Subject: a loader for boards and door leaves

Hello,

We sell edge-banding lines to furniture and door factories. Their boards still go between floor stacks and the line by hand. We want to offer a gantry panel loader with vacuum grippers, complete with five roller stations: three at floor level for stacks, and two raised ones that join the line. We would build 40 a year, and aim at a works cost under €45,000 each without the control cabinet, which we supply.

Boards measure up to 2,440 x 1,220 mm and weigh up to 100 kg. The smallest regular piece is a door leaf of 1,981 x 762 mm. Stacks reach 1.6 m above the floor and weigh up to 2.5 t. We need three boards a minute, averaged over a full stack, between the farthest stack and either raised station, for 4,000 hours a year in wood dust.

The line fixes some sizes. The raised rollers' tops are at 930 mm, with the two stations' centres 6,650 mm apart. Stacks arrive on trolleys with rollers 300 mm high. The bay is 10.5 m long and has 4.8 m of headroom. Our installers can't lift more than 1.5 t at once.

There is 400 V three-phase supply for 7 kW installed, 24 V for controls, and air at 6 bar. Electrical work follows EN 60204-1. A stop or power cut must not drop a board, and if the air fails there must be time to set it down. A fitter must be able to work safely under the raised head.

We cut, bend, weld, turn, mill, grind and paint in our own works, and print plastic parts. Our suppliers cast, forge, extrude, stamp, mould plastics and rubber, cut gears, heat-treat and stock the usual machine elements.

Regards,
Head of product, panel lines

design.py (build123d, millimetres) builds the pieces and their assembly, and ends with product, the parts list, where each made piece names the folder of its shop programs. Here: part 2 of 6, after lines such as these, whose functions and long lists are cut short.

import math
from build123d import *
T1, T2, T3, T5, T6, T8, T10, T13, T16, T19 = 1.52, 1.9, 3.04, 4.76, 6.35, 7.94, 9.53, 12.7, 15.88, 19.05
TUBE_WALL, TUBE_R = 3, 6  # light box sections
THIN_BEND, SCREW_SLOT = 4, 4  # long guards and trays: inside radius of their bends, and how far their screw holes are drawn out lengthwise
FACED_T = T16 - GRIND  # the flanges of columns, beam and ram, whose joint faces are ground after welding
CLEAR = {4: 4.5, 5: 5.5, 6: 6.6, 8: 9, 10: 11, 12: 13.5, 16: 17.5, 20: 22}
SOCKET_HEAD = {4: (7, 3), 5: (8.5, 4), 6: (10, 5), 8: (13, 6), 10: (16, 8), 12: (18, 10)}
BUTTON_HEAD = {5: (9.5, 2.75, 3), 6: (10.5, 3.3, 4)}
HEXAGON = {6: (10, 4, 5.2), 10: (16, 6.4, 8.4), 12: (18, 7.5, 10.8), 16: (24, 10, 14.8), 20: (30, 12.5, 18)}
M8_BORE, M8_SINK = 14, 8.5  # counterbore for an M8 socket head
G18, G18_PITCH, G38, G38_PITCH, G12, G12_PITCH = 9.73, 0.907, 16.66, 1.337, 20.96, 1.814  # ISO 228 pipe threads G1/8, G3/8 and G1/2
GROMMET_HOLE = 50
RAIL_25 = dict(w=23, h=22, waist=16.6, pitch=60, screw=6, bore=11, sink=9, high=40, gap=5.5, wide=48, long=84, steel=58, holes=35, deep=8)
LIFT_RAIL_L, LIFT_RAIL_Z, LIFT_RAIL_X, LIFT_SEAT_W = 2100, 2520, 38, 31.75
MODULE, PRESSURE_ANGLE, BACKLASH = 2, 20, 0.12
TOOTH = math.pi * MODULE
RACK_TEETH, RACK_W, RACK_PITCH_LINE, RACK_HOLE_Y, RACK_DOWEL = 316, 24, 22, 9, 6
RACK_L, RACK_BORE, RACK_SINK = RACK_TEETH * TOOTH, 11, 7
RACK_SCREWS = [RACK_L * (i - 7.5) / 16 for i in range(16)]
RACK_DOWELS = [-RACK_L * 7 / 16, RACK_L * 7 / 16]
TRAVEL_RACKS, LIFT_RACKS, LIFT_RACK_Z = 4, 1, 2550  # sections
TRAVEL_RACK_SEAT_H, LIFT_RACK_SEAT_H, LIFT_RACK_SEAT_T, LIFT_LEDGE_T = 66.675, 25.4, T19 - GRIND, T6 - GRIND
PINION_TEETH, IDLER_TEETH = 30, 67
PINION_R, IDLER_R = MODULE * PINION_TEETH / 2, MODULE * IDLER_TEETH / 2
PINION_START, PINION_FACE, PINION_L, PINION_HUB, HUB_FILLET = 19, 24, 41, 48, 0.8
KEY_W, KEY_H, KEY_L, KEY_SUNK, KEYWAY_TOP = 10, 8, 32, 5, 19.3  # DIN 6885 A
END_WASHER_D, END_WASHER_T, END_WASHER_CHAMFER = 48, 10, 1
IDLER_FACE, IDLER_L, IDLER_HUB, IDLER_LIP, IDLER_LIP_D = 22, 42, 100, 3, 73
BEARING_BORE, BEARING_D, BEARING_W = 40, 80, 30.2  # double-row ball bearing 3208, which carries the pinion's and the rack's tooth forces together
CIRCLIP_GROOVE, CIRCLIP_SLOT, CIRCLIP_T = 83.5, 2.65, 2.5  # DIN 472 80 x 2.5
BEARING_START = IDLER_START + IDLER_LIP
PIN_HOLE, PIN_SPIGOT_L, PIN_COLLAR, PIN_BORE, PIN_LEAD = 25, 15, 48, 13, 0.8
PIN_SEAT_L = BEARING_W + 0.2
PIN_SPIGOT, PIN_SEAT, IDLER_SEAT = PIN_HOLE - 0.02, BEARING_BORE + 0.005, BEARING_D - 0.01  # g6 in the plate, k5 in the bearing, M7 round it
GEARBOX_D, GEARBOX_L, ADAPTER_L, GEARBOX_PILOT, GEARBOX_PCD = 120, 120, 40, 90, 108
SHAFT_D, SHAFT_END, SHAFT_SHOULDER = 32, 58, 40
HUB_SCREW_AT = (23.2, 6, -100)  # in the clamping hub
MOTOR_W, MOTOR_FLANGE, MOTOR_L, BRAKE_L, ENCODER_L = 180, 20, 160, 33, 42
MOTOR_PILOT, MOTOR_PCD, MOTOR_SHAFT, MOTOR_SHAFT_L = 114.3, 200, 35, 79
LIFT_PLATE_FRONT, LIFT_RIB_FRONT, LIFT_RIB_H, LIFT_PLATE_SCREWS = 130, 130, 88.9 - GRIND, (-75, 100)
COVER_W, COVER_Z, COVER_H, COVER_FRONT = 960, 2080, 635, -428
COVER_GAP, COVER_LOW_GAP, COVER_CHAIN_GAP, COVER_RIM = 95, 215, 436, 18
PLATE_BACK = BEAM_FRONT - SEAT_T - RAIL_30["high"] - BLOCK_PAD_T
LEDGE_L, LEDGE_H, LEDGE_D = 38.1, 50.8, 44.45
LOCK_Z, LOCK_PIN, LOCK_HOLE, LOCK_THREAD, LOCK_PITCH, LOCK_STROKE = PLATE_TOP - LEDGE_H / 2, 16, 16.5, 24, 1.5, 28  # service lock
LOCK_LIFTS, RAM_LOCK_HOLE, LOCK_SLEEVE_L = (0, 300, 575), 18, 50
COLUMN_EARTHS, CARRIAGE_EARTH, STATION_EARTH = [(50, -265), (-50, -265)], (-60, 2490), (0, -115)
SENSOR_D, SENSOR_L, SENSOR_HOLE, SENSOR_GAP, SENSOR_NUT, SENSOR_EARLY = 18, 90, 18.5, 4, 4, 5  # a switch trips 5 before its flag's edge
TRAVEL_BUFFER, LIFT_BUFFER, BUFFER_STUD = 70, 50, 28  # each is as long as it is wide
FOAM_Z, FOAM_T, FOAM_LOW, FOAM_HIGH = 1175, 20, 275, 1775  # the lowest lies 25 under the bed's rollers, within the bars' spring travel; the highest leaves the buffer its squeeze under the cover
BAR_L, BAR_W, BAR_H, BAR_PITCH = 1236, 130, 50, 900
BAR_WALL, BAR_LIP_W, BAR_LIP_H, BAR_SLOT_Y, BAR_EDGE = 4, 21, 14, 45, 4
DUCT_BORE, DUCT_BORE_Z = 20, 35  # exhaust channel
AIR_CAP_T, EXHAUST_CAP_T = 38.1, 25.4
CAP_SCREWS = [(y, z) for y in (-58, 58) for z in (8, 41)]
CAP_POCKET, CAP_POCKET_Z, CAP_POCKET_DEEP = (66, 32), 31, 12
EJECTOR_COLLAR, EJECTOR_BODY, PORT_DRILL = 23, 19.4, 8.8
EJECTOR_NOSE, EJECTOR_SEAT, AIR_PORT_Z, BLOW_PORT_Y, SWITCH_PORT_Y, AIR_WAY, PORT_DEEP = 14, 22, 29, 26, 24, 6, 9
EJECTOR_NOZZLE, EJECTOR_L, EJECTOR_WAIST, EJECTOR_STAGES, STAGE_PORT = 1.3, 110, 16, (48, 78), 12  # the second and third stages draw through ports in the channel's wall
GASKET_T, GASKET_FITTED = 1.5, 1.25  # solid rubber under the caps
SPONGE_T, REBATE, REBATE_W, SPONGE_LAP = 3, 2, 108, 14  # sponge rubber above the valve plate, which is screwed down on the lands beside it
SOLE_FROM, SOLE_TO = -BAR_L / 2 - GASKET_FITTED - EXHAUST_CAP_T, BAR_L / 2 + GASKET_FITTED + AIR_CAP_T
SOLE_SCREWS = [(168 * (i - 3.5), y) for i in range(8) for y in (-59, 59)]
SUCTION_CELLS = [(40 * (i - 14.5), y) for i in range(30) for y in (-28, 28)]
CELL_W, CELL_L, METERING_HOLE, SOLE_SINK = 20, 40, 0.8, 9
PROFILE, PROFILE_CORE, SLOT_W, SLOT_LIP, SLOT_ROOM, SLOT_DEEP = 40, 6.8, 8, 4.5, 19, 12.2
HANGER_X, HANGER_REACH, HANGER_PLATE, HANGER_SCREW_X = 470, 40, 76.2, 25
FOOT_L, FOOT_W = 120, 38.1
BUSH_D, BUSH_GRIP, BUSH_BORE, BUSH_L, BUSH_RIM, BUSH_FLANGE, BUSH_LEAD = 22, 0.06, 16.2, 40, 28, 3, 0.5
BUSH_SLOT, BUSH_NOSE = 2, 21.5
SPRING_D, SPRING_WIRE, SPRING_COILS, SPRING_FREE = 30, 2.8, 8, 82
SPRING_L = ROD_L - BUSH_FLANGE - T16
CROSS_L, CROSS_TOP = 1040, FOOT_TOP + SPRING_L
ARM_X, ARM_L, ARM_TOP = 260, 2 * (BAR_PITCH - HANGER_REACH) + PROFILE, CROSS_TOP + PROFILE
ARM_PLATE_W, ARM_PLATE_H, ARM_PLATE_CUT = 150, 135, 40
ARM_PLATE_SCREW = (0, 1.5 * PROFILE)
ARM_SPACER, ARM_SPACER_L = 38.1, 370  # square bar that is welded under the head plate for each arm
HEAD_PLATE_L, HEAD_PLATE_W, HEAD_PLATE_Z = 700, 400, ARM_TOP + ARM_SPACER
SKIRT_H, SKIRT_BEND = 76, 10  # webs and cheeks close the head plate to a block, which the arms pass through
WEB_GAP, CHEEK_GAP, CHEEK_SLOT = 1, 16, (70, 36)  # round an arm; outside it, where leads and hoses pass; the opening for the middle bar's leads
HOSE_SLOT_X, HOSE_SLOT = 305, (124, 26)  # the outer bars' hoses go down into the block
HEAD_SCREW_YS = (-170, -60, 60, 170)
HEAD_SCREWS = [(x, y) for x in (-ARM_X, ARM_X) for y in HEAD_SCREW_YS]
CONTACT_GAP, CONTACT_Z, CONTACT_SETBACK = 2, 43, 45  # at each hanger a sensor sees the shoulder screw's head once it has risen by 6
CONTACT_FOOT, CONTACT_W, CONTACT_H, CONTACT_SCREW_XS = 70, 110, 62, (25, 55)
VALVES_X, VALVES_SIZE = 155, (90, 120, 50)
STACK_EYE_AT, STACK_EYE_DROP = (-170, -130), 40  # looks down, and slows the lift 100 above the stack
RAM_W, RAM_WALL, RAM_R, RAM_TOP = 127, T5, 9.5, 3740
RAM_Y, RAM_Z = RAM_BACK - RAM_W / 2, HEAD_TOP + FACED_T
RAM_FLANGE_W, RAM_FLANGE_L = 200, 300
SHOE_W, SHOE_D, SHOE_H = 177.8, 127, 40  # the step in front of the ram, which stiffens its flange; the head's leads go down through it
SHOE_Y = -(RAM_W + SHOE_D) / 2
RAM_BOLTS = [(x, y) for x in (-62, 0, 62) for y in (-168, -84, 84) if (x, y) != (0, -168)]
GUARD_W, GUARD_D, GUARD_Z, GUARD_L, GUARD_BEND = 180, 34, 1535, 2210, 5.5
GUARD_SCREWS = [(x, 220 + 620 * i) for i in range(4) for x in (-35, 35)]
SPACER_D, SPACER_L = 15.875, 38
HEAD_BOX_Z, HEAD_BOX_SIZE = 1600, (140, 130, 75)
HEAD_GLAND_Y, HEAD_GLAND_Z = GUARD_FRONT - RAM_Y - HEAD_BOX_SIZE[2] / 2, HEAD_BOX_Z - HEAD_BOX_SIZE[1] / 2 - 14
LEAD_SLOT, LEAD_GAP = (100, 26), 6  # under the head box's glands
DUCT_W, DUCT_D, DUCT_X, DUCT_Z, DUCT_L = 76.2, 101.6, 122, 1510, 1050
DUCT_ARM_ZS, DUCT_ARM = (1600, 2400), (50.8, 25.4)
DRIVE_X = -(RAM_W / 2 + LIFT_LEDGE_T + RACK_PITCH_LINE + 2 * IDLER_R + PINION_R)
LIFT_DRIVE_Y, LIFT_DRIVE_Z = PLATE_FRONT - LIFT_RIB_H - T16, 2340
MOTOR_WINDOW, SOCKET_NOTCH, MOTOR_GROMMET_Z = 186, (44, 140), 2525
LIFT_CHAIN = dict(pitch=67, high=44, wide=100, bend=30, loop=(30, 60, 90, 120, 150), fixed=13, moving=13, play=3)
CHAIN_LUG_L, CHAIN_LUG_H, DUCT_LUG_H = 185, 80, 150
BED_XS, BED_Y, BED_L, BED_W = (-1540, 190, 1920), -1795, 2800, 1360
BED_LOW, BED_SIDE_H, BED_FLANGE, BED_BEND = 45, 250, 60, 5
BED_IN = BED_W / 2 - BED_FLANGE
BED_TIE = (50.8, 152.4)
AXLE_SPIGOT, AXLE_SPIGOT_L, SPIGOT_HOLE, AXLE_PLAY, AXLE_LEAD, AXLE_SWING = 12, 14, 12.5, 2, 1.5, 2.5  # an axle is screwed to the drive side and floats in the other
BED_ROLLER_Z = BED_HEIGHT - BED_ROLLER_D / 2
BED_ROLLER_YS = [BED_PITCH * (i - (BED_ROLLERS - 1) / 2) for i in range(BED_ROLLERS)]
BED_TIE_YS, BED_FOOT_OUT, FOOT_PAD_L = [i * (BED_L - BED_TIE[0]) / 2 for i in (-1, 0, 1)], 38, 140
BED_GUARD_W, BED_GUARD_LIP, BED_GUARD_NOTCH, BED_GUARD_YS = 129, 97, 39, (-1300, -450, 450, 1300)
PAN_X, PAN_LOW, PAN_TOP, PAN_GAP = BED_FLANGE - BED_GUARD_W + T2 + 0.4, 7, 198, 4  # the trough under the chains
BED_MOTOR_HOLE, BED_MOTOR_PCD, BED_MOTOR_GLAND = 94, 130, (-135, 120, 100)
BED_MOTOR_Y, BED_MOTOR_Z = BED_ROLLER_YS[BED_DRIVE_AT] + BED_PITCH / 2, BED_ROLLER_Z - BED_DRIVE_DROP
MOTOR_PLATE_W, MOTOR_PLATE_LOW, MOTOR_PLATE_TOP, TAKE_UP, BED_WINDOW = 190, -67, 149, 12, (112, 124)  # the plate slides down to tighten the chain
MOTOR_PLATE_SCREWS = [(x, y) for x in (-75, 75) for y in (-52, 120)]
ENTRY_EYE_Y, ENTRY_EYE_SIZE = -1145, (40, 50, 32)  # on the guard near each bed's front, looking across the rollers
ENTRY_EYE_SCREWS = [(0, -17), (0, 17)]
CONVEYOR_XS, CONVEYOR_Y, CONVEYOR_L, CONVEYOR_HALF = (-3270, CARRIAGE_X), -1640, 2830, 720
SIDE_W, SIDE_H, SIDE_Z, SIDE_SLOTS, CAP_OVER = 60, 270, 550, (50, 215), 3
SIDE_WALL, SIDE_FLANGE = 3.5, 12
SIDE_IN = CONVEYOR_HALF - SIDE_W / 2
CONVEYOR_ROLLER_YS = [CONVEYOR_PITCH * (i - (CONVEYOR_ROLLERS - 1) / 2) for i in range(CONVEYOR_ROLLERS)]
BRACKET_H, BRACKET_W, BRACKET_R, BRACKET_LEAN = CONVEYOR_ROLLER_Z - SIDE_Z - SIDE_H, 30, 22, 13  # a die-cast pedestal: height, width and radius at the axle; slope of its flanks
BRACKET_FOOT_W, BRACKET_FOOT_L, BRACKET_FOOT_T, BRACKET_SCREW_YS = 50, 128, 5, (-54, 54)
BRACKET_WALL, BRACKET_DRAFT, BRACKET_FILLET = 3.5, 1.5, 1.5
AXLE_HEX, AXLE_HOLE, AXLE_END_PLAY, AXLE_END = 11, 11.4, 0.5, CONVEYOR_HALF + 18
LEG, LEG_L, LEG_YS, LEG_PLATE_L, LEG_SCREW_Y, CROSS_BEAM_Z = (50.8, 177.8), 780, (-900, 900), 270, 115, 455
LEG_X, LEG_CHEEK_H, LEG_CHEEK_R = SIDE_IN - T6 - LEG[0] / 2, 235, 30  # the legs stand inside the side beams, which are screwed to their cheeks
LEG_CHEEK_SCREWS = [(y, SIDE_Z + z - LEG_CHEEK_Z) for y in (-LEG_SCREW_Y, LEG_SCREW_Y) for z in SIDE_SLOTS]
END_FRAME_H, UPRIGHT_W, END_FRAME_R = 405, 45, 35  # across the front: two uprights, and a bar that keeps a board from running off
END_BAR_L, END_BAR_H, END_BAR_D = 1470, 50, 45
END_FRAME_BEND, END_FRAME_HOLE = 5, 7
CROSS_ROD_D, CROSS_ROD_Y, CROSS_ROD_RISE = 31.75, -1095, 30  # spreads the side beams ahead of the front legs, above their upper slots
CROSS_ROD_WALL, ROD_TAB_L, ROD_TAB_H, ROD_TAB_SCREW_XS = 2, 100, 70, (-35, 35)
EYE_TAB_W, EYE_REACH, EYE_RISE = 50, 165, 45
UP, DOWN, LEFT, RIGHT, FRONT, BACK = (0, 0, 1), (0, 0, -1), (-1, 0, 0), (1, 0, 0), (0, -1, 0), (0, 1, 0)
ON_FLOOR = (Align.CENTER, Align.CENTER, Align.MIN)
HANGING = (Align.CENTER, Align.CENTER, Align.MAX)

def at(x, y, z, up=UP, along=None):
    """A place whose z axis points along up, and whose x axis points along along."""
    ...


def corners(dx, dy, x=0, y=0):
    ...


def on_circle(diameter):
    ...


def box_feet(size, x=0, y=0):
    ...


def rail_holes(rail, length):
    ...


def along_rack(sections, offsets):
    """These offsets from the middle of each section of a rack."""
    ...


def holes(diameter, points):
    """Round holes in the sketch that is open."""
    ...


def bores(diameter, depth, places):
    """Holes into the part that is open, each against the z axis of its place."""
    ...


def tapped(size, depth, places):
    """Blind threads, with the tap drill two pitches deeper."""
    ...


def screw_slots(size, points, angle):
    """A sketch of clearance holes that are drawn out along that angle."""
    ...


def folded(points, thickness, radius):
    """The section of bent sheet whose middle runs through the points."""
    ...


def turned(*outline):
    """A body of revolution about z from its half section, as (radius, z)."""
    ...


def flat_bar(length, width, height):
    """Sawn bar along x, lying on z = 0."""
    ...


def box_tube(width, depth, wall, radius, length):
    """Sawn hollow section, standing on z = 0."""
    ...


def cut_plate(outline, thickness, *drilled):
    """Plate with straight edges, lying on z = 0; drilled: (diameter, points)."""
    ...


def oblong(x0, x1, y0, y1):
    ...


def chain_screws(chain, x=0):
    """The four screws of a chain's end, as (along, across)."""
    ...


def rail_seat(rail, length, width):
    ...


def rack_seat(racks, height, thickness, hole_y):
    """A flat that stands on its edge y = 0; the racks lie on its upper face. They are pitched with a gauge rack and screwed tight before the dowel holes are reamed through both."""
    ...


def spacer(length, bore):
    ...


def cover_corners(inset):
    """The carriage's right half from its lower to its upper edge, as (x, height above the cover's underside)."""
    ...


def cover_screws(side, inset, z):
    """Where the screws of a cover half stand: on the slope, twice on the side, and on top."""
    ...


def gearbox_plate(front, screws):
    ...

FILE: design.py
def make_lift_gearbox_plate():
    with BuildPart() as plate:
        add(gearbox_plate(LIFT_PLATE_FRONT, LIFT_PLATE_SCREWS))
        bores(PIN_HOLE, T16, [(PINION_R + IDLER_R, 0, T16)])
    return plate.part


def gear_sketch(teeth):
    """Involute spur teeth, one of them centred on +x."""
    pitch_r, angle = MODULE * teeth / 2, math.radians(PRESSURE_ANGLE)
    base_r, root_r, tip_r = pitch_r * math.cos(angle), pitch_r - 1.25 * MODULE, pitch_r + MODULE
    involute = lambda a: math.tan(a) - a
    half = lambda r: (TOOTH / 2 - BACKLASH) / 2 / pitch_r + involute(angle) - involute(math.acos(min(base_r / r, 1)))
    polar = lambda r, a: (r * math.cos(a), r * math.sin(a))
    radii, step = [root_r + (tip_r - root_r) * i / 6 for i in range(7)], 2 * math.pi / teeth
    with BuildSketch() as gear:
        with BuildLine():
            for middle in (step * k for k in range(teeth)):
                Spline(*[polar(r, middle - half(r)) for r in radii])
                ThreePointArc(polar(tip_r, middle - half(tip_r)), polar(tip_r, middle), polar(tip_r, middle + half(tip_r)))
                Spline(*[polar(r, middle + half(r)) for r in reversed(radii)])
                ThreePointArc(polar(root_r, middle + half(root_r)), polar(root_r, middle + step / 2), polar(root_r, middle + step - half(root_r)))
        make_face()
    return gear.sketch


def hub_root(gear, hub):
    return gear.edges().filter_by(GeomType.CIRCLE).filter_by(lambda edge: abs(edge.radius - hub / 2) < 0.01).sort_by(Axis.Z)[0]


def make_pinion():
    with BuildPart() as pinion:
        extrude(gear_sketch(PINION_TEETH), amount=PINION_FACE, dir=UP)
        Cylinder(PINION_HUB / 2, PINION_L, align=ON_FLOOR)
        fillet(hub_root(pinion, PINION_HUB), HUB_FILLET)
        bores(SHAFT_D, PINION_L, [(0, 0, PINION_L)])
        Box(KEYWAY_TOP, KEY_W, PINION_L, align=(Align.MIN, Align.CENTER, Align.MIN), mode=Mode.SUBTRACT)
    return pinion.part


def make_end_washer():
    with BuildPart() as washer:
        Cylinder(END_WASHER_D / 2, END_WASHER_T, align=ON_FLOOR)
        chamfer(washer.edges().sort_by(Axis.Z)[-1], END_WASHER_CHAMFER)
        bores(PIN_BORE, END_WASHER_T, [(0, 0, END_WASHER_T)])
    return washer.part


def make_idler():
    seat_end = IDLER_LIP + BEARING_W
    with BuildPart() as idler:
        extrude(gear_sketch(IDLER_TEETH), amount=IDLER_FACE, dir=UP)
        Cylinder(IDLER_HUB / 2, IDLER_L, align=ON_FLOOR)
        fillet(hub_root(idler, IDLER_HUB), HUB_FILLET)
        add(turned((0, 0), (IDLER_LIP_D / 2, 0), (IDLER_LIP_D / 2, IDLER_LIP), (IDLER_SEAT / 2, IDLER_LIP), (IDLER_SEAT / 2, IDLER_L - 0.8),
                   (IDLER_SEAT / 2 + 0.8, IDLER_L), (0, IDLER_L)), mode=Mode.SUBTRACT)
        bores(CIRCLIP_GROOVE, CIRCLIP_SLOT, [(0, 0, seat_end + CIRCLIP_SLOT)])
    return idler.part


def make_idler_pin():
    """Spigot, collar and bearing seat. Its washer bears on the seat's end, so that the screw clamps the collar to the plate, and keeps the inner ring on."""
    collar, lead = BEARING_START - T16, PIN_LEAD
    end = collar + PIN_SEAT_L
    return turned((PIN_BORE / 2, -PIN_SPIGOT_L), (PIN_SPIGOT / 2 - lead, -PIN_SPIGOT_L), (PIN_SPIGOT / 2, lead - PIN_SPIGOT_L), (PIN_SPIGOT / 2, 0),
                  (PIN_COLLAR / 2, 0), (PIN_COLLAR / 2, collar), (PIN_SEAT / 2, collar), (PIN_SEAT / 2, end - lead),
                  (PIN_SEAT / 2 - lead, end), (PIN_BORE / 2, end))


def cover_half(side):
    """A front with four flanges that reach back over the carriage plate's edges; its outer face lies on z = 0. It pulls off past the ram's guard."""
    bend, depth, relief = 2 * T1, PLATE_BACK - COVER_FRONT, 0.8
    low, waist, top = (Vector(side * x, y) for x, y in cover_corners(bend))
    folds = [(Vector(side * COVER_LOW_GAP, low.Y), low), (low, waist), (waist, top), (top, Vector(side * COVER_GAP, top.Y))]
    with BuildPart() as cover:
        with BuildSketch():
            Polygon((side * COVER_GAP, low.Y), low, waist, top, (side * COVER_GAP, top.Y), align=None)
        extrude(amount=T1, dir=DOWN)
        for start, end in folds:
            along = (end - start).normalized()
            outward = along.cross(Vector(UP)) * side
            section = Plane(start + along * relief, x_dir=outward, z_dir=outward.cross(Vector(UP)))
            flange = folded([(-T1, -T1 / 2), (bend - T1 / 2, -T1 / 2), (bend - T1 / 2, -depth)], T1, T1)
            extrude(section * flange, amount=(end - start).length - 2 * relief, dir=along)
        bores(CLEAR[5], T1, cover_screws(side, 0, T16 / 2 - depth))
    return cover.part


def make_left_cover():
    with BuildPart() as cover:
        add(cover_half(-1))
        with BuildSketch():
            with Locations((DRIVE_X, LIFT_DRIVE_Z - COVER_Z)):
                RectangleRounded(MOTOR_WINDOW, MOTOR_WINDOW, 6)
                RectangleRounded(*SOCKET_NOTCH, 6, align=(Align.CENTER, Align.MIN))  # passes the motor's sockets
        extrude(amount=-T1, mode=Mode.SUBTRACT)
        bores(GROMMET_HOLE, T1, [(DRIVE_X, MOTOR_GROMMET_Z - COVER_Z, 0)])
    return cover.part


def make_right_cover():
    with BuildPart() as cover:
        add(cover_half(1))
        with Locations((0, COVER_H, -COVER_RIM)):  # the lift chain's opening
            Box(COVER_CHAIN_GAP, 2 * T1, -COVER_FRONT, align=(Align.MIN, Align.MAX, Align.MAX), mode=Mode.SUBTRACT)
    return cover.part


# ---------------------------------------------------------------- ram

def make_ram_tube():
    with BuildPart() as tube:
        add(box_tube(RAM_W, RAM_W, RAM_WALL, RAM_R, RAM_TOP - RAM_Z))
        bores(5, RAM_WALL, [at(x, -RAM_W / 2, GUARD_Z + z - RAM_Z, FRONT) for x, z in GUARD_SCREWS])
        bores(RAM_LOCK_HOLE, RAM_WALL, [at(0, RAM_W / 2, LOCK_Z - lift - RAM_Z, BACK) for lift in LOCK_LIFTS])
    return tube.part


def lead_slot():
    """The way down for the head's leads, in the sketch that is open."""
    with Locations((0, HEAD_GLAND_Y)):
        SlotOverall(*LEAD_SLOT, mode=Mode.SUBTRACT)


def make_ram_flange():
    with BuildPart() as flange:
        with BuildSketch():
            with Locations((0, RAM_FLANGE_W / 2)):
                RectangleRounded(RAM_FLANGE_W, RAM_FLANGE_L, 10, align=(Align.CENTER, Align.MAX))
            holes(12, RAM_BOLTS)
            lead_slot()
        extrude(amount=FACED_T)
    return flange.part


def make_ram_shoe():
    return box_tube(SHOE_W, SHOE_D, TUBE_WALL, TUBE_R, SHOE_H)


def make_shoe_lid():
    with BuildPart() as lid:
        with BuildSketch():
            with Locations((0, SHOE_Y)):
                RectangleRounded(SHOE_W - TUBE_WALL, SHOE_D - TUBE_WALL, TUBE_R - TUBE_WALL / 2)
            lead_slot()
        extrude(amount=T3)
    return lid.part


def make_ram_lid():
    with BuildPart() as lid:
        with BuildSketch():
            RectangleRounded(RAM_W - RAM_WALL, RAM_W - RAM_WALL, RAM_R - RAM_WALL / 2)
        extrude(amount=T3)
    return lid.part


def make_lift_rail_seat():
    return rail_seat(RAIL_25, LIFT_RAIL_L, LIFT_SEAT_W)


def make_lift_rack_seat():
    return rack_seat(LIFT_RACKS, LIFT_RACK_SEAT_H, LIFT_RACK_SEAT_T, LIFT_LEDGE_T + RACK_HOLE_Y)


def make_lift_rack_ledge():
    return flat_bar(LIFT_RACKS * RACK_L, T13, LIFT_LEDGE_T)


def make_cable_duct():
    return box_tube(DUCT_W, DUCT_D, TUBE_WALL, TUBE_R, DUCT_L)


def make_duct_arm():
    return flat_bar(DUCT_X - RAM_W / 2, *DUCT_ARM)


def make_duct_lug():
    return cut_plate(oblong(-LIFT_CHAIN["wide"] / 2 - 5, LIFT_CHAIN["wide"] / 2 + 5, 30 - DUCT_LUG_H, 30), T10, (6, [(y, x) for x, y in chain_screws(LIFT_CHAIN)]))


def make_ram_guard():
    x = (GUARD_W - T2) / 2
    with BuildPart() as guard:
        extrude(Plane.XZ * folded([(-x, -GUARD_D), (-x, -T2 / 2), (x, -T2 / 2), (x, -GUARD_D)], T2, GUARD_BEND), amount=GUARD_L, dir=BACK)
        extrude(screw_slots(5, GUARD_SCREWS, 90), amount=T2, dir=DOWN, mode=Mode.SUBTRACT)
        bores(CLEAR[5], T2, [(x, y, 0) for x, y in box_feet(HEAD_BOX_SIZE, 0, HEAD_BOX_Z - GUARD_Z)])
    return guard.part


def make_guard_spacer():
    return spacer(SPACER_L, CLEAR[5])


# ---------------------------------------------------------------- head

def make_head_plate():
    with BuildPart() as plate:
        with BuildSketch():
            RectangleRounded(HEAD_PLATE_L, HEAD_PLATE_W, SKIRT_BEND + T6)
            holes(CLEAR[12], RAM_BOLTS)
            holes(CLEAR[8], HEAD_SCREWS)
            holes(CLEAR[5], box_feet(VALVES_SIZE, VALVES_X))
            holes(SENSOR_HOLE, [STACK_EYE_AT])
            lead_slot()
            with Locations((HOSE_SLOT_X, 0)):
                SlotOverall(*HOSE_SLOT, rotation=90, mode=Mode.SUBTRACT)
        extrude(amount=T16)
    return plate.part


def make_head_web():
    """Front or back of the head's block, its top edge on y = 0, notched over both arms."""
    notch, end = ARM_X - PROFILE / 2 - WEB_GAP, ARM_X + PROFILE / 2 + CHEEK_GAP
    half = [(notch, -SKIRT_H), (notch, WEB_GAP - ARM_SPACER), (end, WEB_GAP - ARM_SPACER), (end, 0)]
    return cut_plate(half + [(-x, y) for x, y in reversed(half)], T6)


def make_head_cheek():
    """A side of the head's block, its outer face on z = 0; its ends are bent round the plate's corners to meet the webs."""
    end, reach = (HEAD_PLATE_W - T6) / 2, HEAD_PLATE_L / 2 - ARM_X - PROFILE / 2 - CHEEK_GAP
    with BuildPart() as cheek:
        extrude(Plane.XZ * folded([(-end, reach), (-end, T6 / 2), (end, T6 / 2), (end, reach)], T6, SKIRT_BEND), amount=SKIRT_H / 2, both=True)
        with BuildSketch():
            SlotOverall(*CHEEK_SLOT)
        extrude(amount=T6, mode=Mode.SUBTRACT)
    return cheek.part


def make_arm_spacer():
    with BuildPart() as bar:
        add(flat_bar(ARM_SPACER_L, ARM_SPACER, ARM_SPACER))
        bores(CLEAR[8], ARM_SPACER, [(x, 0, ARM_SPACER) for x in HEAD_SCREW_YS])
    return bar.part


def t_slot(room=SLOT_ROOM):
    """Slot 8, sunk toward -y from a face on y = 0."""
    half = [(SLOT_W / 2, 0), (SLOT_W / 2, -SLOT_LIP), (room / 2, -SLOT_LIP), (room / 2, room / 2 - 4.8 - SLOT_DEEP), (4.8, -SLOT_DEEP)]
    return [(-x, y) for x, y in half] + half[::-1]


def profile_section():
    with BuildSketch() as section:
        RectangleRounded(PROFILE, PROFILE, 3)
        with Locations(*[Rot(0, 0, 90 * side) * Pos(0, PROFILE / 2) for side in range(4)]):
            Polygon(*t_slot(), align=None, mode=Mode.SUBTRACT)
        holes(PROFILE_CORE, [(0, 0)])
        holes(5, corners(PROFILE - 10.5, PROFILE - 10.5))
    return section.sketch


def make_head_arm():
    with BuildPart() as arm:
        extrude(profile_section(), amount=ARM_L / 2, both=True)
        bores(8, 16, [at(0, 0, end * ARM_L / 2, (0, 0, end)) for end in (-1, 1)])
    return arm.part


def make_cross_rail():
    with BuildPart() as rail:
        extrude(profile_section(), amount=CROSS_L / 2, both=True)
        bores(CLEAR[8], PROFILE, [at(0, PROFILE / 2, z, BACK) for z in (-ARM_X, ARM_X)])
    return rail.part


def make_arm_plate():
    """The end stop of an outer cross rail, which slides in along the arms for shorter boards."""
    half = [(ARM_PLATE_W / 2, 0), (ARM_PLATE_W / 2, ARM_PLATE_H - 1.5 * ARM_PLATE_CUT), (ARM_PLATE_W / 2 - ARM_PLATE_CUT, ARM_PLATE_H)]
    return cut_plate(half + [(-x, y) for x, y in reversed(half)], T6, (CLEAR[8], [ARM_PLATE_SCREW]))


def make_hanger_plate():
    """Reaches out from the top of a cross rail, and holds a bush above the gripper bar's middle."""
    with BuildPart() as plate:
        with Locations((0, HANGER_REACH / 2, 0)):
            Box(HANGER_PLATE, HANGER_PLATE, T16, align=ON_FLOOR)
        bores(BUSH_D, T16, [(0, 0, T16)])
        bores(CLEAR[8], T16, [(x, HANGER_REACH, T16) for x in (-HANGER_SCREW_X, HANGER_SCREW_X)])
        chamfer(plate.edges().filter_by(GeomType.CIRCLE).filter_by(lambda e: e.radius > 10).sort_by(Axis.Z)[-1], 0.5)
    return plate.part


def make_bush():
    """A long guide with an oval bore: close across the bar, which can't roll and jam on a board's edge, and easy along it, so that one end can rise alone."""
    body, nose, tip = (BUSH_D + BUSH_GRIP) / 2, BUSH_NOSE / 2, BUSH_FLANGE - BUSH_L
    with BuildPart() as bush:
        add(turned((0, tip), (nose - BUSH_LEAD, tip), (nose, tip + BUSH_LEAD), (nose, -T16), (body, 2 * BUSH_LEAD - T16), (body, 0),
                   (BUSH_RIM / 2, 0), (BUSH_RIM / 2, BUSH_FLANGE), (0, BUSH_FLANGE)))
        with BuildSketch(Plane.XY.offset(tip)):
            SlotCenterToCenter(BUSH_SLOT, BUSH_BORE)
        extrude(amount=BUSH_L, mode=Mode.SUBTRACT)
    return bush.part


def make_sensor_bracket():
    """An angle whose foot lies on a cross rail, either way round; its upright on x = 0 holds a contact sensor."""
    with BuildPart() as bracket:
        extrude(Plane.XZ * folded([(CONTACT_FOOT, T3 / 2), (T3 / 2, T3 / 2), (T3 / 2, CONTACT_H)], T3, T3), amount=CONTACT_W / 2, both=True)
        bores(SENSOR_HOLE, T3, [at(T3, 0, CONTACT_Z, RIGHT)])
        bores(CLEAR[8], T3, [(x, side * HANGER_REACH, T3) for x in CONTACT_SCREW_XS for side in (-1, 1)])
    return bracket.part


def make_hanger_foot():
    with BuildPart() as foot:
        add(flat_bar(FOOT_L, FOOT_W, T19))
        bores(12, T19, [(0, 0, T19)])
        bores(CLEAR[8], T19, [(x, 0, T19) for x in (-BAR_SLOT_Y, BAR_SLOT_Y)])
        bores(M8_BORE, M8_SINK, [(x, 0, T19) for x in (-BAR_SLOT_Y, BAR_SLOT_Y)])
    return foot.part


def make_hanger_spring():
    # a coil spring that presses with 41 N as fitted and 159 N at the end of the stroke, drawn as its envelope
    with BuildPart() as spring:
        Cylinder(SPRING_D / 2, SPRING_L, align=ON_FLOOR)
        bores(SPRING_D - 2 * SPRING_WIRE, SPRING_L, [(0, 0, SPRING_L)])
    return spring.part


def bar_outline(low=REBATE):
    """The caps end level with the rebate, so that the sole gasket runs on over their joints."""
    half = [(BAR_W / 2, low), (BAR_W / 2, BAR_H - BAR_EDGE), (BAR_W / 2 - BAR_EDGE, BAR_H)]
    return half + [(-x, y) for x, y in reversed(half)]


def bar_section():
    """A vacuum chamber that is open below, two slots on top, and the ejector's exhaust channel under the roof."""
    lip, wall, slot_floor, roof = BAR_W / 2 - BAR_LIP_W, BAR_W / 2 - BAR_WALL, BAR_H - SLOT_DEEP - BAR_WALL, BAR_H - BAR_WALL
    half = [(lip, 0), (lip, BAR_LIP_H), (wall, BAR_LIP_H), (wall, slot_floor), (BAR_SLOT_Y - 12, slot_floor), (BAR_SLOT_Y - 12, roof)]
    with BuildSketch() as section:
        Polygon(*bar_outline(0), align=None)
        Rectangle(REBATE_W, 2 * REBATE, mode=Mode.SUBTRACT)
        Polygon(*half, *[(-x, y) for x, y in reversed(half)], align=None, mode=Mode.SUBTRACT)
        with Locations((0, DUCT_BORE_Z)):
            Circle(DUCT_BORE / 2 + BAR_WALL)
        holes(DUCT_BORE, [(0, DUCT_BORE_Z)])
        with Locations((-BAR_SLOT_Y, BAR_H), (BAR_SLOT_Y, BAR_H)):
            Polygon(*t_slot(16), align=None, mode=Mode.SUBTRACT)
    return section.sketch


def stage_ports():
    return [(BAR_L / 2 + GASKET_FITTED + EJECTOR_SEAT - z, 0, DUCT_BORE_Z - DUCT_BORE / 2 - BAR_WALL) for z in EJECTOR_STAGES]


def make_gripper_body():
    with BuildPart() as body:
        extrude(Plane.YZ * bar_section(), amount=BAR_L / 2, both=True)
        tapped(5, 16, [at(end * BAR_L / 2, y, z, (end, 0, 0)) for y, z in CAP_SCREWS for end in (-1, 1)])
        tapped(4, 9, [at(x, y, 0, DOWN) for x, y in SOLE_SCREWS])
        bores(STAGE_PORT, DUCT_BORE / 2 + BAR_WALL, [at(*port, DOWN) for port in stage_ports()])
    return body.part


def air_port(x, z):
    """A G1/8 port in a cap's top, and the way from its floor to the cap's inner face."""
    bores(G18, PORT_DEEP, [at(x, BAR_H, z, BACK)])
    bores(PORT_DRILL, BAR_H - DUCT_BORE_Z + AIR_WAY, [at(x, BAR_H, z, BACK)])
    bores(AIR_WAY, z, [at(x, DUCT_BORE_Z, 0, DOWN)])

def make_air_cap():
    """Holds the ejector's nose. The middle port drives the ejector; the other blows the board off."""
    with BuildPart() as cap:
        add(cut_plate(bar_outline(), AIR_CAP_T, (CLEAR[5], CAP_SCREWS)))
        with BuildSketch():
            with Locations((0, CAP_POCKET_Z)):
                RectangleRounded(*CAP_POCKET, 7)
        extrude(amount=CAP_POCKET_DEEP, mode=Mode.SUBTRACT)
        bores(EJECTOR_NOSE, EJECTOR_SEAT, [at(0, DUCT_BORE_Z, 0, DOWN)])
        air_port(0, AIR_PORT_Z)
        air_port(BLOW_PORT_Y, AIR_PORT_Z)
    return cap.part


def make_exhaust_cap():
    """Carries the silencer, and the vacuum switch on a port from the chamber."""
    with BuildPart() as cap:
        add(cut_plate(bar_outline(), EXHAUST_CAP_T, (CLEAR[5], CAP_SCREWS), (G12, [(0, DUCT_BORE_Z)])))
        air_port(SWITCH_PORT_Y, EXHAUST_CAP_T / 2)
    return cap.part


def make_cap_gasket():
    with BuildPart() as gasket:
        with BuildSketch():
            Polygon(*bar_outline(), align=None)
            holes(CLEAR[5], CAP_SCREWS)
            holes(DUCT_BORE, [(0, DUCT_BORE_Z)])
            with Locations((-SWITCH_PORT_Y, CAP_POCKET_Z), (SWITCH_PORT_Y, CAP_POCKET_Z)):
                RectangleRounded(18, CAP_POCKET[1] - 2, 4, mode=Mode.SUBTRACT)
        extrude(amount=GASKET_T)
    return gasket.part


def sole_outline():
    return oblong(SOLE_FROM, SOLE_TO, -BAR_W / 2, BAR_W / 2)


def make_sole_gasket():
    with BuildPart() as gasket:
        with BuildSketch():
            Rectangle(BAR_L + 2 * SPONGE_LAP, REBATE_W - 1)
            RectangleRounded(BAR_L - 10, BAR_W - 2 * BAR_LIP_W, 5, mode=Mode.SUBTRACT)
        extrude(amount=SPONGE_T)
    return gasket.part


def make_valve_plate():
    """One metering hole for each cell of the foam. With 24 of the 60 off the board they leak 85 l/min, and the bar keeps 0.33 bar: 850 N."""
    with BuildPart() as plate:
        add(cut_plate(sole_outline(), T3, (METERING_HOLE, SUCTION_CELLS)))
        with Locations(*[at(x, y, 0, DOWN) for x, y in SOLE_SCREWS]):
            CounterSinkHole(CLEAR[4] / 2, SOLE_SINK / 2, counter_sink_angle=90)
    return plate.part


def make_foam_pad():
    with BuildPart() as pad:
        with BuildSketch():
            Polygon(*sole_outline(), align=None)
            with Locations(*SUCTION_CELLS):
                SlotOverall(CELL_L, CELL_W, rotation=90, mode=Mode.SUBTRACT)
        extrude(amount=FOAM_T)
    return pad.part


# ---------------------------------------------------------------- floor beds and raised conveyors

def bed_channel(axle_hole):
    """A channel along y, its web's inner face on x = 0 and its flanges toward +x."""
    web, low, high = T5 / 2, T5 / 2, BED_SIDE_H - T5 / 2
    with BuildPart() as side:
        extrude(Plane.XZ * folded([(BED_FLANGE, low), (web, low), (web, high), (BED_FLANGE, high)], T5, BED_BEND), amount=BED_L / 2, both=True)
        bores(axle_hole, T5, [at(T5, y, BED_ROLLER_Z - BED_LOW, RIGHT) for y in BED_ROLLER_YS])
        bores(CLEAR[16], T5, [(BED_FOOT_OUT, y, T5) for y in BED_TIE_YS])
    return side.part


def make_bed_side():
    return bed_channel(SPIGOT_HOLE)


def guard_holes():
    return [*BED_GUARD_YS, *[ENTRY_EYE_Y + y for _, y in ENTRY_EYE_SCREWS]]


def make_bed_drive_side():
    with BuildPart() as side:
        add(bed_channel(CLEAR[10]))
        with BuildSketch(Plane.YZ):
            with Locations((BED_MOTOR_Y, BED_MOTOR_Z - BED_LOW - TAKE_UP / 2)):
                RectangleRounded(*BED_WINDOW, 6)
        extrude(amount=T5, mode=Mode.SUBTRACT)
        bores(8, T5, [at(T5, BED_MOTOR_Y + y, BED_MOTOR_Z - BED_LOW + z, RIGHT) for y, z in MOTOR_PLATE_SCREWS])
        bores(5, T5, [(BED_FOOT_OUT, y, BED_SIDE_H) for y in guard_holes()])
    return side.part


def make_motor_plate():
    with BuildPart() as plate:
        with BuildSketch():
            with Locations((0, MOTOR_PLATE_LOW)):
                RectangleRounded(MOTOR_PLATE_W, MOTOR_PLATE_TOP - MOTOR_PLATE_LOW, 8, align=(Align.CENTER, Align.MIN))
            holes(BED_MOTOR_HOLE, [(0, 0)])
            holes(CLEAR[8], on_circle(BED_MOTOR_PCD))
            with Locations(*[(x, y + TAKE_UP / 2) for x, y in MOTOR_PLATE_SCREWS]):
                SlotCenterToCenter(TAKE_UP, CLEAR[8], rotation=90, mode=Mode.SUBTRACT)
        extrude(amount=T8)
    return plate.part


def make_chain_pan():
    """Wall and floor of the chains' room between two ties. The wall rises behind the guard's skirt to the sprockets' hubs, and its ears reach over the ties."""
    wall, length = PAN_X + T2 / 2, BED_TIE_YS[-1] - BED_TIE[0]
    with BuildPart() as pan:
        extrude(Plane.XZ * folded([(wall, PAN_TOP), (wall, PAN_LOW), (-PAN_GAP, PAN_LOW)], T2, T2), amount=length / 2, both=True)
        with Locations((wall, 0, PAN_TOP)):
            Box(T2, BED_TIE_YS[-1] - 1, PAN_TOP - BED_TIE[1] - 1, align=HANGING)
    return pan.part


def make_guard_end():
    """Stands on an end tie and shuts the chains' room."""
    return cut_plate(oblong(PAN_X / 2, -PAN_X / 2, 0, BED_SIDE_H - BED_TIE[1] - THIN_BEND), T5)


def make_bed_post():
    return cut_plate(oblong(-BED_FLANGE / 2, BED_FLANGE / 2, 0, BED_SIDE_H), T5)


def make_bed_tie():
    return box_tube(*BED_TIE, TUBE_WALL, TUBE_R, 2 * BED_IN)


def make_foot_pad():
    """Lies under a channel and its tie, and is tapped for a levelling foot."""
    with BuildPart() as pad:
        with Locations((BED_FLANGE - BED_FOOT_OUT, 0, 0)):
            Box(FOOT_PAD_L, BED_TIE[0], T19, align=(Align.MAX, Align.CENTER, Align.MIN))
        bores(16, T19, [(0, 0, T19)])
    return pad.part


def make_chain_guard():
    """Covers the chains from above; its skirt reaches down between the sprockets' hubs."""
    lip = BED_FLANGE - BED_GUARD_W + T2 / 2
    with BuildPart() as guard:
        extrude(Plane.XZ * folded([(BED_FLANGE, T2 / 2), (lip, T2 / 2), (lip, T2 - BED_GUARD_LIP)], T2, THIN_BEND), amount=BED_L / 2, both=True)
        extrude(screw_slots(5, [(BED_FOOT_OUT, y) for y in guard_holes()], 90), amount=T2, dir=UP, mode=Mode.SUBTRACT)
        with BuildSketch(Plane.YZ.offset(lip)):
            with Locations(*[(y, BED_ROLLER_Z - BED_LOW - BED_SIDE_H - BED_GUARD_LIP / 2) for y in BED_ROLLER_YS]):
                SlotCenterToCenter(BED_GUARD_LIP, BED_GUARD_NOTCH, rotation=90)
        extrude(amount=T2, both=True, mode=Mode.SUBTRACT)
    return guard.part


def make_conveyor_leg():
    return box_tube(*LEG, TUBE_WALL, TUBE_R, LEG_L)


def make_conveyor_tie():
    return box_tube(*LEG, TUBE_WALL, TUBE_R, 2 * LEG_X - LEG[0])


def make_leg_plate():
    with BuildPart() as plate:
        with BuildSketch():
            RectangleRounded(LEG[0] + 12, LEG_PLATE_L, 6)
            holes(CLEAR[10], [(0, -LEG_SCREW_Y), (0, 0), (0, LEG_SCREW_Y)])
        extrude(amount=T10)
    return plate.part


def make_leg_cheek():
    with BuildPart() as cheek:
        with BuildSketch():
            RectangleRounded(LEG_PLATE_L, LEG_CHEEK_H, LEG_CHEEK_R)
            holes(CLEAR[8], LEG_CHEEK_SCREWS)
        extrude(amount=T6)
    return cheek.part


def make_leg_lid():
    with BuildPart() as lid:
        with BuildSketch():
            RectangleRounded(LEG[0] - TUBE_WALL, LEG[1] - TUBE_WALL, TUBE_R - TUBE_WALL / 2)
        extrude(amount=T3)
    return lid.part


def make_cross_rod():
    with BuildPart() as rod:
        Cylinder(CROSS_ROD_D / 2, 2 * (SIDE_IN - T6))
        Cylinder(CROSS_ROD_D / 2 - CROSS_ROD_WALL, 2 * (SIDE_IN - T6), mode=Mode.SUBTRACT)
    return rod.part


def make_rod_tab():
    """Its screws lie on y = 0; the hole behind the rod vents it."""
    with BuildPart() as tab:
        with BuildSketch():
            with Locations((0, CROSS_ROD_RISE / 2 + 4)):
                RectangleRounded(ROD_TAB_L, ROD_TAB_H, 12)
            holes(CLEAR[8], [(x, 0) for x in ROD_TAB_SCREW_XS] + [(0, CROSS_ROD_RISE)])
        extrude(amount=T6)
    return tab.part


def make_eye_tab():
    """Holds a station's photo-eye, which looks up between two rollers, and its earth point."""
    return cut_plate(oblong(-EYE_TAB_W / 2, EYE_TAB_W / 2, -EYE_REACH - EYE_TAB_W / 2, 0), T6, (SENSOR_HOLE, [(0, -EYE_REACH)]), (6, [STATION_EARTH]))


def side_section():
    """Three cells; each of the two webs between them joins a slot 8 in one cheek to one in the other."""
    slots = [Location((side * SIDE_W / 2, z), -90 * side) for side in (-1, 1) for z in SIDE_SLOTS]
    with BuildSketch() as section:
        RectangleRounded(SIDE_W, SIDE_H, 2, align=(Align.CENTER, Align.MIN))
        with Locations((0, SIDE_H / 2)):
            RectangleRounded(SIDE_W - 2 * SIDE_WALL, SIDE_H - 2 * SIDE_FLANGE, 3, mode=Mode.SUBTRACT)
        with Locations(*[(0, z) for z in SIDE_SLOTS]):
            Rectangle(SIDE_W, SIDE_WALL)
        with Locations(*slots):
            RectangleRounded(SLOT_ROOM + 2 * SIDE_WALL, SLOT_DEEP + SIDE_WALL, 3, align=(Align.CENTER, Align.MAX))
            Polygon(*t_slot(), align=None, mode=Mode.SUBTRACT)
    return section.sketch


SIDE_CAP_SCREWS = [(0, SIDE_FLANGE / 2), (0, SIDE_H - SIDE_FLANGE / 2)]


def make_conveyor_side():
    with BuildPart() as side:
        extrude(side_section(), amount=CONVEYOR_L / 2, both=True)
        bores(6, SIDE_FLANGE, [at(0, SIDE_H, z + y, BACK) for z in CONVEYOR_ROLLER_YS for y in BRACKET_SCREW_YS])
        tapped(5, 20, [at(x, y, end * CONVEYOR_L / 2, (0, 0, end)) for x, y in SIDE_CAP_SCREWS for end in (-1, 1)])
    return side.part


def make_side_cap():
    with BuildPart() as cap:
        with BuildSketch():
            with Locations((0, SIDE_H / 2)):
                RectangleRounded(SIDE_W, SIDE_H + 2 * CAP_OVER, 4)
            holes(CLEAR[5], SIDE_CAP_SCREWS)
        extrude(amount=T3)
    return cap.part


def make_end_frame():
    """Its front lies on z = 0. The uprights are clamped between the side beams and their caps, and the bar's top is bent back."""
    inner, outer, bar = SIDE_IN - UPRIGHT_W, SIDE_IN + SIDE_W, END_FRAME_H - END_BAR_H
    half = [(inner, bar), (inner, -CAP_OVER), (outer, -CAP_OVER), (outer, SIDE_H + CAP_OVER), (SIDE_IN, SIDE_H + CAP_OVER),
            (SIDE_IN, bar), (END_BAR_L / 2, bar), (END_BAR_L / 2, bar + END_BAR_H / 2)]
    with BuildPart() as frame:
        with BuildSketch() as portal:
            Polygon(*half, *[(-x, y) for x, y in reversed(half)], align=None)
            fillet([corner for corner in portal.vertices() if abs(corner.Y - bar) < 0.01 and abs(corner.X) < SIDE_IN + 1], END_FRAME_R)
            holes(END_FRAME_HOLE, [(side * CONVEYOR_HALF, y) for side in (-1, 1) for _, y in SIDE_CAP_SCREWS])
        extrude(amount=T5, dir=UP)
        extrude(Plane.YZ * folded([(bar, T5 / 2), (END_FRAME_H - T5 / 2, T5 / 2), (END_FRAME_H - T5 / 2, END_BAR_D)], T5, END_FRAME_BEND), amount=END_BAR_L / 2, both=True)
    return frame.part


def bracket_tower(inset):
    """The tower of a roller bracket, so far under its skin: round about the axle, with sloping flanks and drafted cheeks."""
    r, lean = BRACKET_R - inset, math.radians(BRACKET_LEAN)
    shoulder, rise = r * math.cos(lean), BRACKET_H + r * math.sin(lean)
    toe, cheek = shoulder + rise * math.tan(lean), BRACKET_W / 2 - inset + BRACKET_H * math.tan(math.radians(BRACKET_DRAFT))
    with BuildPart() as tower:
        with BuildSketch(Plane.YZ):
            with BuildLine():
                Polyline((-shoulder, rise), (-toe, 0), (toe, 0), (shoulder, rise))
                ThreePointArc((shoulder, rise), (0, BRACKET_H + r), (-shoulder, rise))
            make_face()
        extrude(amount=BRACKET_W, both=True)
        with BuildSketch(Plane.XZ):
            Trapezoid(2 * cheek, 2 * BRACKET_H, 90 - BRACKET_DRAFT, align=(Align.CENTER, Align.MIN))
        extrude(amount=BRACKET_FOOT_L, both=True, mode=Mode.INTERSECT)
        fillet(tower.edges().filter_by(lambda edge: abs(edge.center().X) > 1 and edge.center().Z > 1), BRACKET_FILLET + BRACKET_WALL - inset)
    return tower.part


def bracket_casting():
    """Foot and tower, cored from below."""
    with BuildPart() as casting:
        with BuildSketch():
            RectangleRounded(BRACKET_FOOT_W, BRACKET_FOOT_L, 10)
        extrude(amount=BRACKET_FOOT_T, taper=2 * BRACKET_DRAFT)
        add(bracket_tower(0))
        fillet(casting.faces().filter_by(Plane.XY).sort_by(Axis.Z)[-1].inner_wires()[0].edges(), BRACKET_FILLET)
        add(bracket_tower(BRACKET_WALL), mode=Mode.SUBTRACT)
    return casting.part


def make_roller_bracket():
    """A pedestal on the side beam; both its cheeks hold the roller's 11 mm hexagon axle."""
    with BuildPart() as bracket:
        add(bracket_casting())
        with BuildSketch(Plane.YZ):
            with Locations((0, BRACKET_H)):
                RegularPolygon(AXLE_HOLE / 2, 6, major_radius=False)
        extrude(amount=BRACKET_W, both=True, mode=Mode.SUBTRACT)
        bores(CLEAR[6], BRACKET_FOOT_T, [(0, y, BRACKET_FOOT_T) for y in BRACKET_SCREW_YS])
    return bracket.part


# ---------------------------------------------------------------- standard parts and bought units

def hexagon(across_flats, height, z=0):
    with BuildPart() as prism:
        with BuildSketch(Plane.XY.offset(z)):
            RegularPolygon(across_flats / 2, 6, major_radius=False)
        extrude(amount=height)
    return prism.part


def ring(bore, outside, height, z=0):
    return turned((bore / 2, z), (outside / 2, z), (outside / 2, z + height), (bore / 2, z + height))


def make_socket_screw(size, length):
    head, key = SOCKET_HEAD[size]
    with BuildPart() as screw:
        Cylinder(size / 2, length, align=HANGING)
        Cylinder(head / 2, size, align=ON_FLOOR)
        add(hexagon(key, size, 0.45 * size), mode=Mode.SUBTRACT)
    return screw.part


def make_button_screw(size, length):
    head, high, key = BUTTON_HEAD[size]
    with BuildPart() as screw:
        add(turned((0, -length), (size / 2, -length), (size / 2, 0), (head / 2, 0), (head / 2, 0.15 * high), (0.45 * head, 0.4 * high), (0.24 * head, high), (0, high)))
        add(hexagon(key, high, 0.4 * high), mode=Mode.SUBTRACT)
    return screw.part


def make_countersunk_screw(size, length):
    with BuildPart() as screw:
        add(turned((0, -length), (size / 2, -length), (size / 2, -0.62 * size), (1.12 * size, 0), (0, 0)))
        add(hexagon(2.5, 2, -2), mode=Mode.SUBTRACT)
    return screw.part


def make_hexagon_bolt(size, length):
    with BuildPart() as bolt:
        Cylinder(size / 2, length, align=HANGING)
        add(hexagon(*HEXAGON[size][:2]))
    return bolt.part


def make_nut(size, across_flats=None, height=None):
    height = height or HEXAGON[size][2]
    with BuildPart() as nut:
        add(hexagon(across_flats or HEXAGON[size][0], height))
        bores(size, height, [(0, 0, height)])
    return nut.part


def make_locking_nut(size):
    across_flats, _, height = HEXAGON[size]
    with BuildPart() as nut:
        add(make_nut(size))
        add(ring(size, 0.9 * across_flats, 0.3 * size, height))  # the nylon insert in its collar
    return nut.part


def make_dowel(size, length):
    with BuildPart() as dowel:
        Cylinder(size / 2, length, align=ON_FLOOR)
        chamfer(dowel.edges().filter_by(GeomType.CIRCLE), 0.6)
    return dowel.part


def make_anchor(size, height):
    # a wedge anchor; its wedge and the part of the stud in the floor are left out
    return turned((0, 0), (size / 2, 0), (size / 2, height - 1), (size / 2 - 1, height), (0, height))


def make_slot_nut():
    half = [(3.9, 1.2), (3.9, 0), (6.75, 0), (6.75, -4), (4.35, -6.4)]
    with BuildPart() as nut:
        with BuildSketch(Plane.YZ.offset(-8)):
            Polygon(*half, *[(-x, y) for x, y in reversed(half)], align=None)
        extrude(amount=22, dir=RIGHT)
        with Locations((11.65, 0, -5.95)):  # the sprung ball
            Sphere(1.75)
        bores(8, 10, [(0, 0, 2)])
    return nut.part


def rail_bar(rail, length, play=0):
    w, n, h = rail["w"] / 2 + play, rail["waist"] / 2 + play, rail["h"]
    half = [(w, -play), (w, h * 0.45), (n, h * 0.58), (n, h * 0.68), (w, h * 0.8), (w, h * 0.95 + play), (w - h * 0.05, h + play)]
    with BuildPart() as bar:
        with BuildSketch(Plane.YZ):
            Polygon(*half, *[(-x, y) for x, y in reversed(half)], align=None)
        extrude(amount=length / 2, both=True)
    return bar.part


def make_rail(rail, length):
    tops = [(x, 0, rail["h"]) for x in rail_holes(rail, length)]
    with BuildPart() as bar:
        add(rail_bar(rail, length))
        bores(rail["screw"] + 1, rail["h"], tops)
        bores(rail["bore"], rail["sink"], tops)
    return bar.part


def make_rail_block(rail):
    high = rail["high"] - rail["gap"]
    with BuildPart() as block:
        with Locations((0, 0, rail["gap"])):
            Box(rail["steel"], rail["wide"], high, align=ON_FLOOR)
            Box(rail["long"], 0.97 * rail["wide"], 0.95 * high, align=ON_FLOOR)  # end caps and wipers
        add(rail_bar(rail, rail["long"], 0.15), mode=Mode.SUBTRACT)
        bores(rail["screw"], rail["deep"], [(x, y, rail["high"]) for x, y in corners(rail["holes"], rail["holes"])])
    return block.part


def make_rack(sections):
    """Teeth toward +y, their sides eased. Each section ends in the middle of a gap and butts on the next, with a seam."""
    # the sections are separate bars, drawn as one set
    root, tip, lean = RACK_PITCH_LINE - 1.25 * MODULE, RACK_PITCH_LINE + MODULE, math.tan(math.radians(PRESSURE_ANGLE))
    half, end, back, ease = lambda y: TOOTH / 4 - (y - RACK_PITCH_LINE) * lean, RACK_L / 2 - 0.25, root - 1, 0.5
    middles = [RACK_L / 2 - TOOTH * (k + 0.5) for k in range(RACK_TEETH)]
    teeth = [p for x in middles for p in ((x + half(root), root), (x + half(tip), tip), (x - half(tip), tip), (x - half(root), root))]
    toothed = cut_plate([(-end, root), (-end, back), (end, back), (end, root), *teeth], RACK_W - 2 * ease)
    screws = [(x, RACK_HOLE_Y) for x in along_rack(sections, RACK_SCREWS)]
    with BuildPart() as rack:
        add(cut_plate(oblong(-sections * RACK_L / 2, sections * RACK_L / 2, 0, back), RACK_W,
                      (7, screws), (RACK_DOWEL, [(x, RACK_HOLE_Y) for x in along_rack(sections, RACK_DOWELS)])))
        bores(RACK_BORE, RACK_SINK, [(x, y, RACK_W) for x, y in screws])
        with Locations(*[(x, 0, ease) for x in along_rack(sections, [0])]):
            add(toothed)
    return rack.part


def make_buffer(size):
    return turned((0, -BUFFER_STUD), (5, -BUFFER_STUD), (5, 0), (size / 2, 0), (size / 2, size - 5), (size / 2 - 4, size), (0, size))


def make_lock_sleeve():
    """The housing of a locking bolt with a catch at each end of its stroke; its threaded nose points along +z."""
    bore = LOCK_PIN / 2 + 0.05
    with BuildPart() as sleeve:
        add(hexagon(32, LOCK_SLEEVE_L, -LOCK_SLEEVE_L))
        Cylinder(LOCK_THREAD / 2, 15, align=ON_FLOOR)
        add(turned((0, 15), (bore, 15), (bore, -8), (11, -8), (11, 6 - LOCK_SLEEVE_L), (bore, 6 - LOCK_SLEEVE_L), (bore, -LOCK_SLEEVE_L), (0, -LOCK_SLEEVE_L)), mode=Mode.SUBTRACT)
    return sleeve.part


def make_lock_pin():
    """Drawn back, with its tip in the ledge."""
    r, tip, collar, knob = LOCK_PIN / 2, T16 + LEDGE_D, 6 - LOCK_SLEEVE_L, -LOCK_SLEEVE_L - LOCK_STROKE
    return turned((0, tip), (r - 1, tip), (r, tip - 1), (r, collar + 4), (10.5, collar + 4), (10.5, collar), (r, collar), (r, knob), (14, knob), (14, knob - 10),
                  (20, knob - 14), (20, knob - 22), (0, knob - 24))


def make_gearbox():
    """The housing, its output face on z = 0; the square motor adapter is at the far end."""
    with BuildPart() as housing:
        Cylinder(GEARBOX_D / 2, GEARBOX_L, align=HANGING)
        with BuildSketch(Plane.XY.offset(-GEARBOX_L)):
            RectangleRounded(MOTOR_W, MOTOR_W, 12)
        extrude(amount=ADAPTER_L)
        add(turned((0, 0), (GEARBOX_PILOT / 2 - 0.01, 0), (GEARBOX_PILOT / 2 - 0.01, 7), (GEARBOX_PILOT / 2 - 1, 8), (0, 8)))
        add(turned((0, 8), (SHAFT_SHOULDER / 2 + 0.1, 8), (SHAFT_SHOULDER / 2 + 0.1, -18), (47, -18), (47, -40), (33, -40), (33, 5 - GEARBOX_L),
                   (MOTOR_PILOT / 2 + 0.02, 5 - GEARBOX_L), (MOTOR_PILOT / 2 + 0.02, -GEARBOX_L), (0, -GEARBOX_L)), mode=Mode.SUBTRACT)
        bores(8, 16, [(x, y, 0) for x, y in on_circle(GEARBOX_PCD)])
        bores(12, 22, [at(x, y, -GEARBOX_L, DOWN) for x, y in on_circle(MOTOR_PCD)])
        bores(12, MOTOR_W / 2, [at(HUB_SCREW_AT[0], MOTOR_W / 2, HUB_SCREW_AT[2], BACK)])  # the way to the hub's screw
    return housing.part


KEY_Z = (PINION_START + SHAFT_END) / 2


def make_key():
    with BuildPart() as key:
        with BuildSketch(Plane.YZ.offset(SHAFT_D / 2 - KEY_SUNK)):
            with Locations((0, KEY_Z)):
                SlotOverall(KEY_L, KEY_W, rotation=90)
        extrude(amount=KEY_H)
    return key.part


def make_gearbox_output():
    """Planet carrier and keyed shaft."""
    with BuildPart() as output:
        add(turned((0, -20), (12, -20), (12, -38), (45, -38), (45, -18.1), (SHAFT_SHOULDER / 2, -18.1), (SHAFT_SHOULDER / 2, PINION_START),
                   (SHAFT_D / 2, PINION_START), (SHAFT_D / 2, SHAFT_END - 1), (SHAFT_D / 2 - 1, SHAFT_END), (0, SHAFT_END)))
        add(make_key(), mode=Mode.SUBTRACT)
        bores(12, 26, [(0, 0, SHAFT_END)])
    return output.part
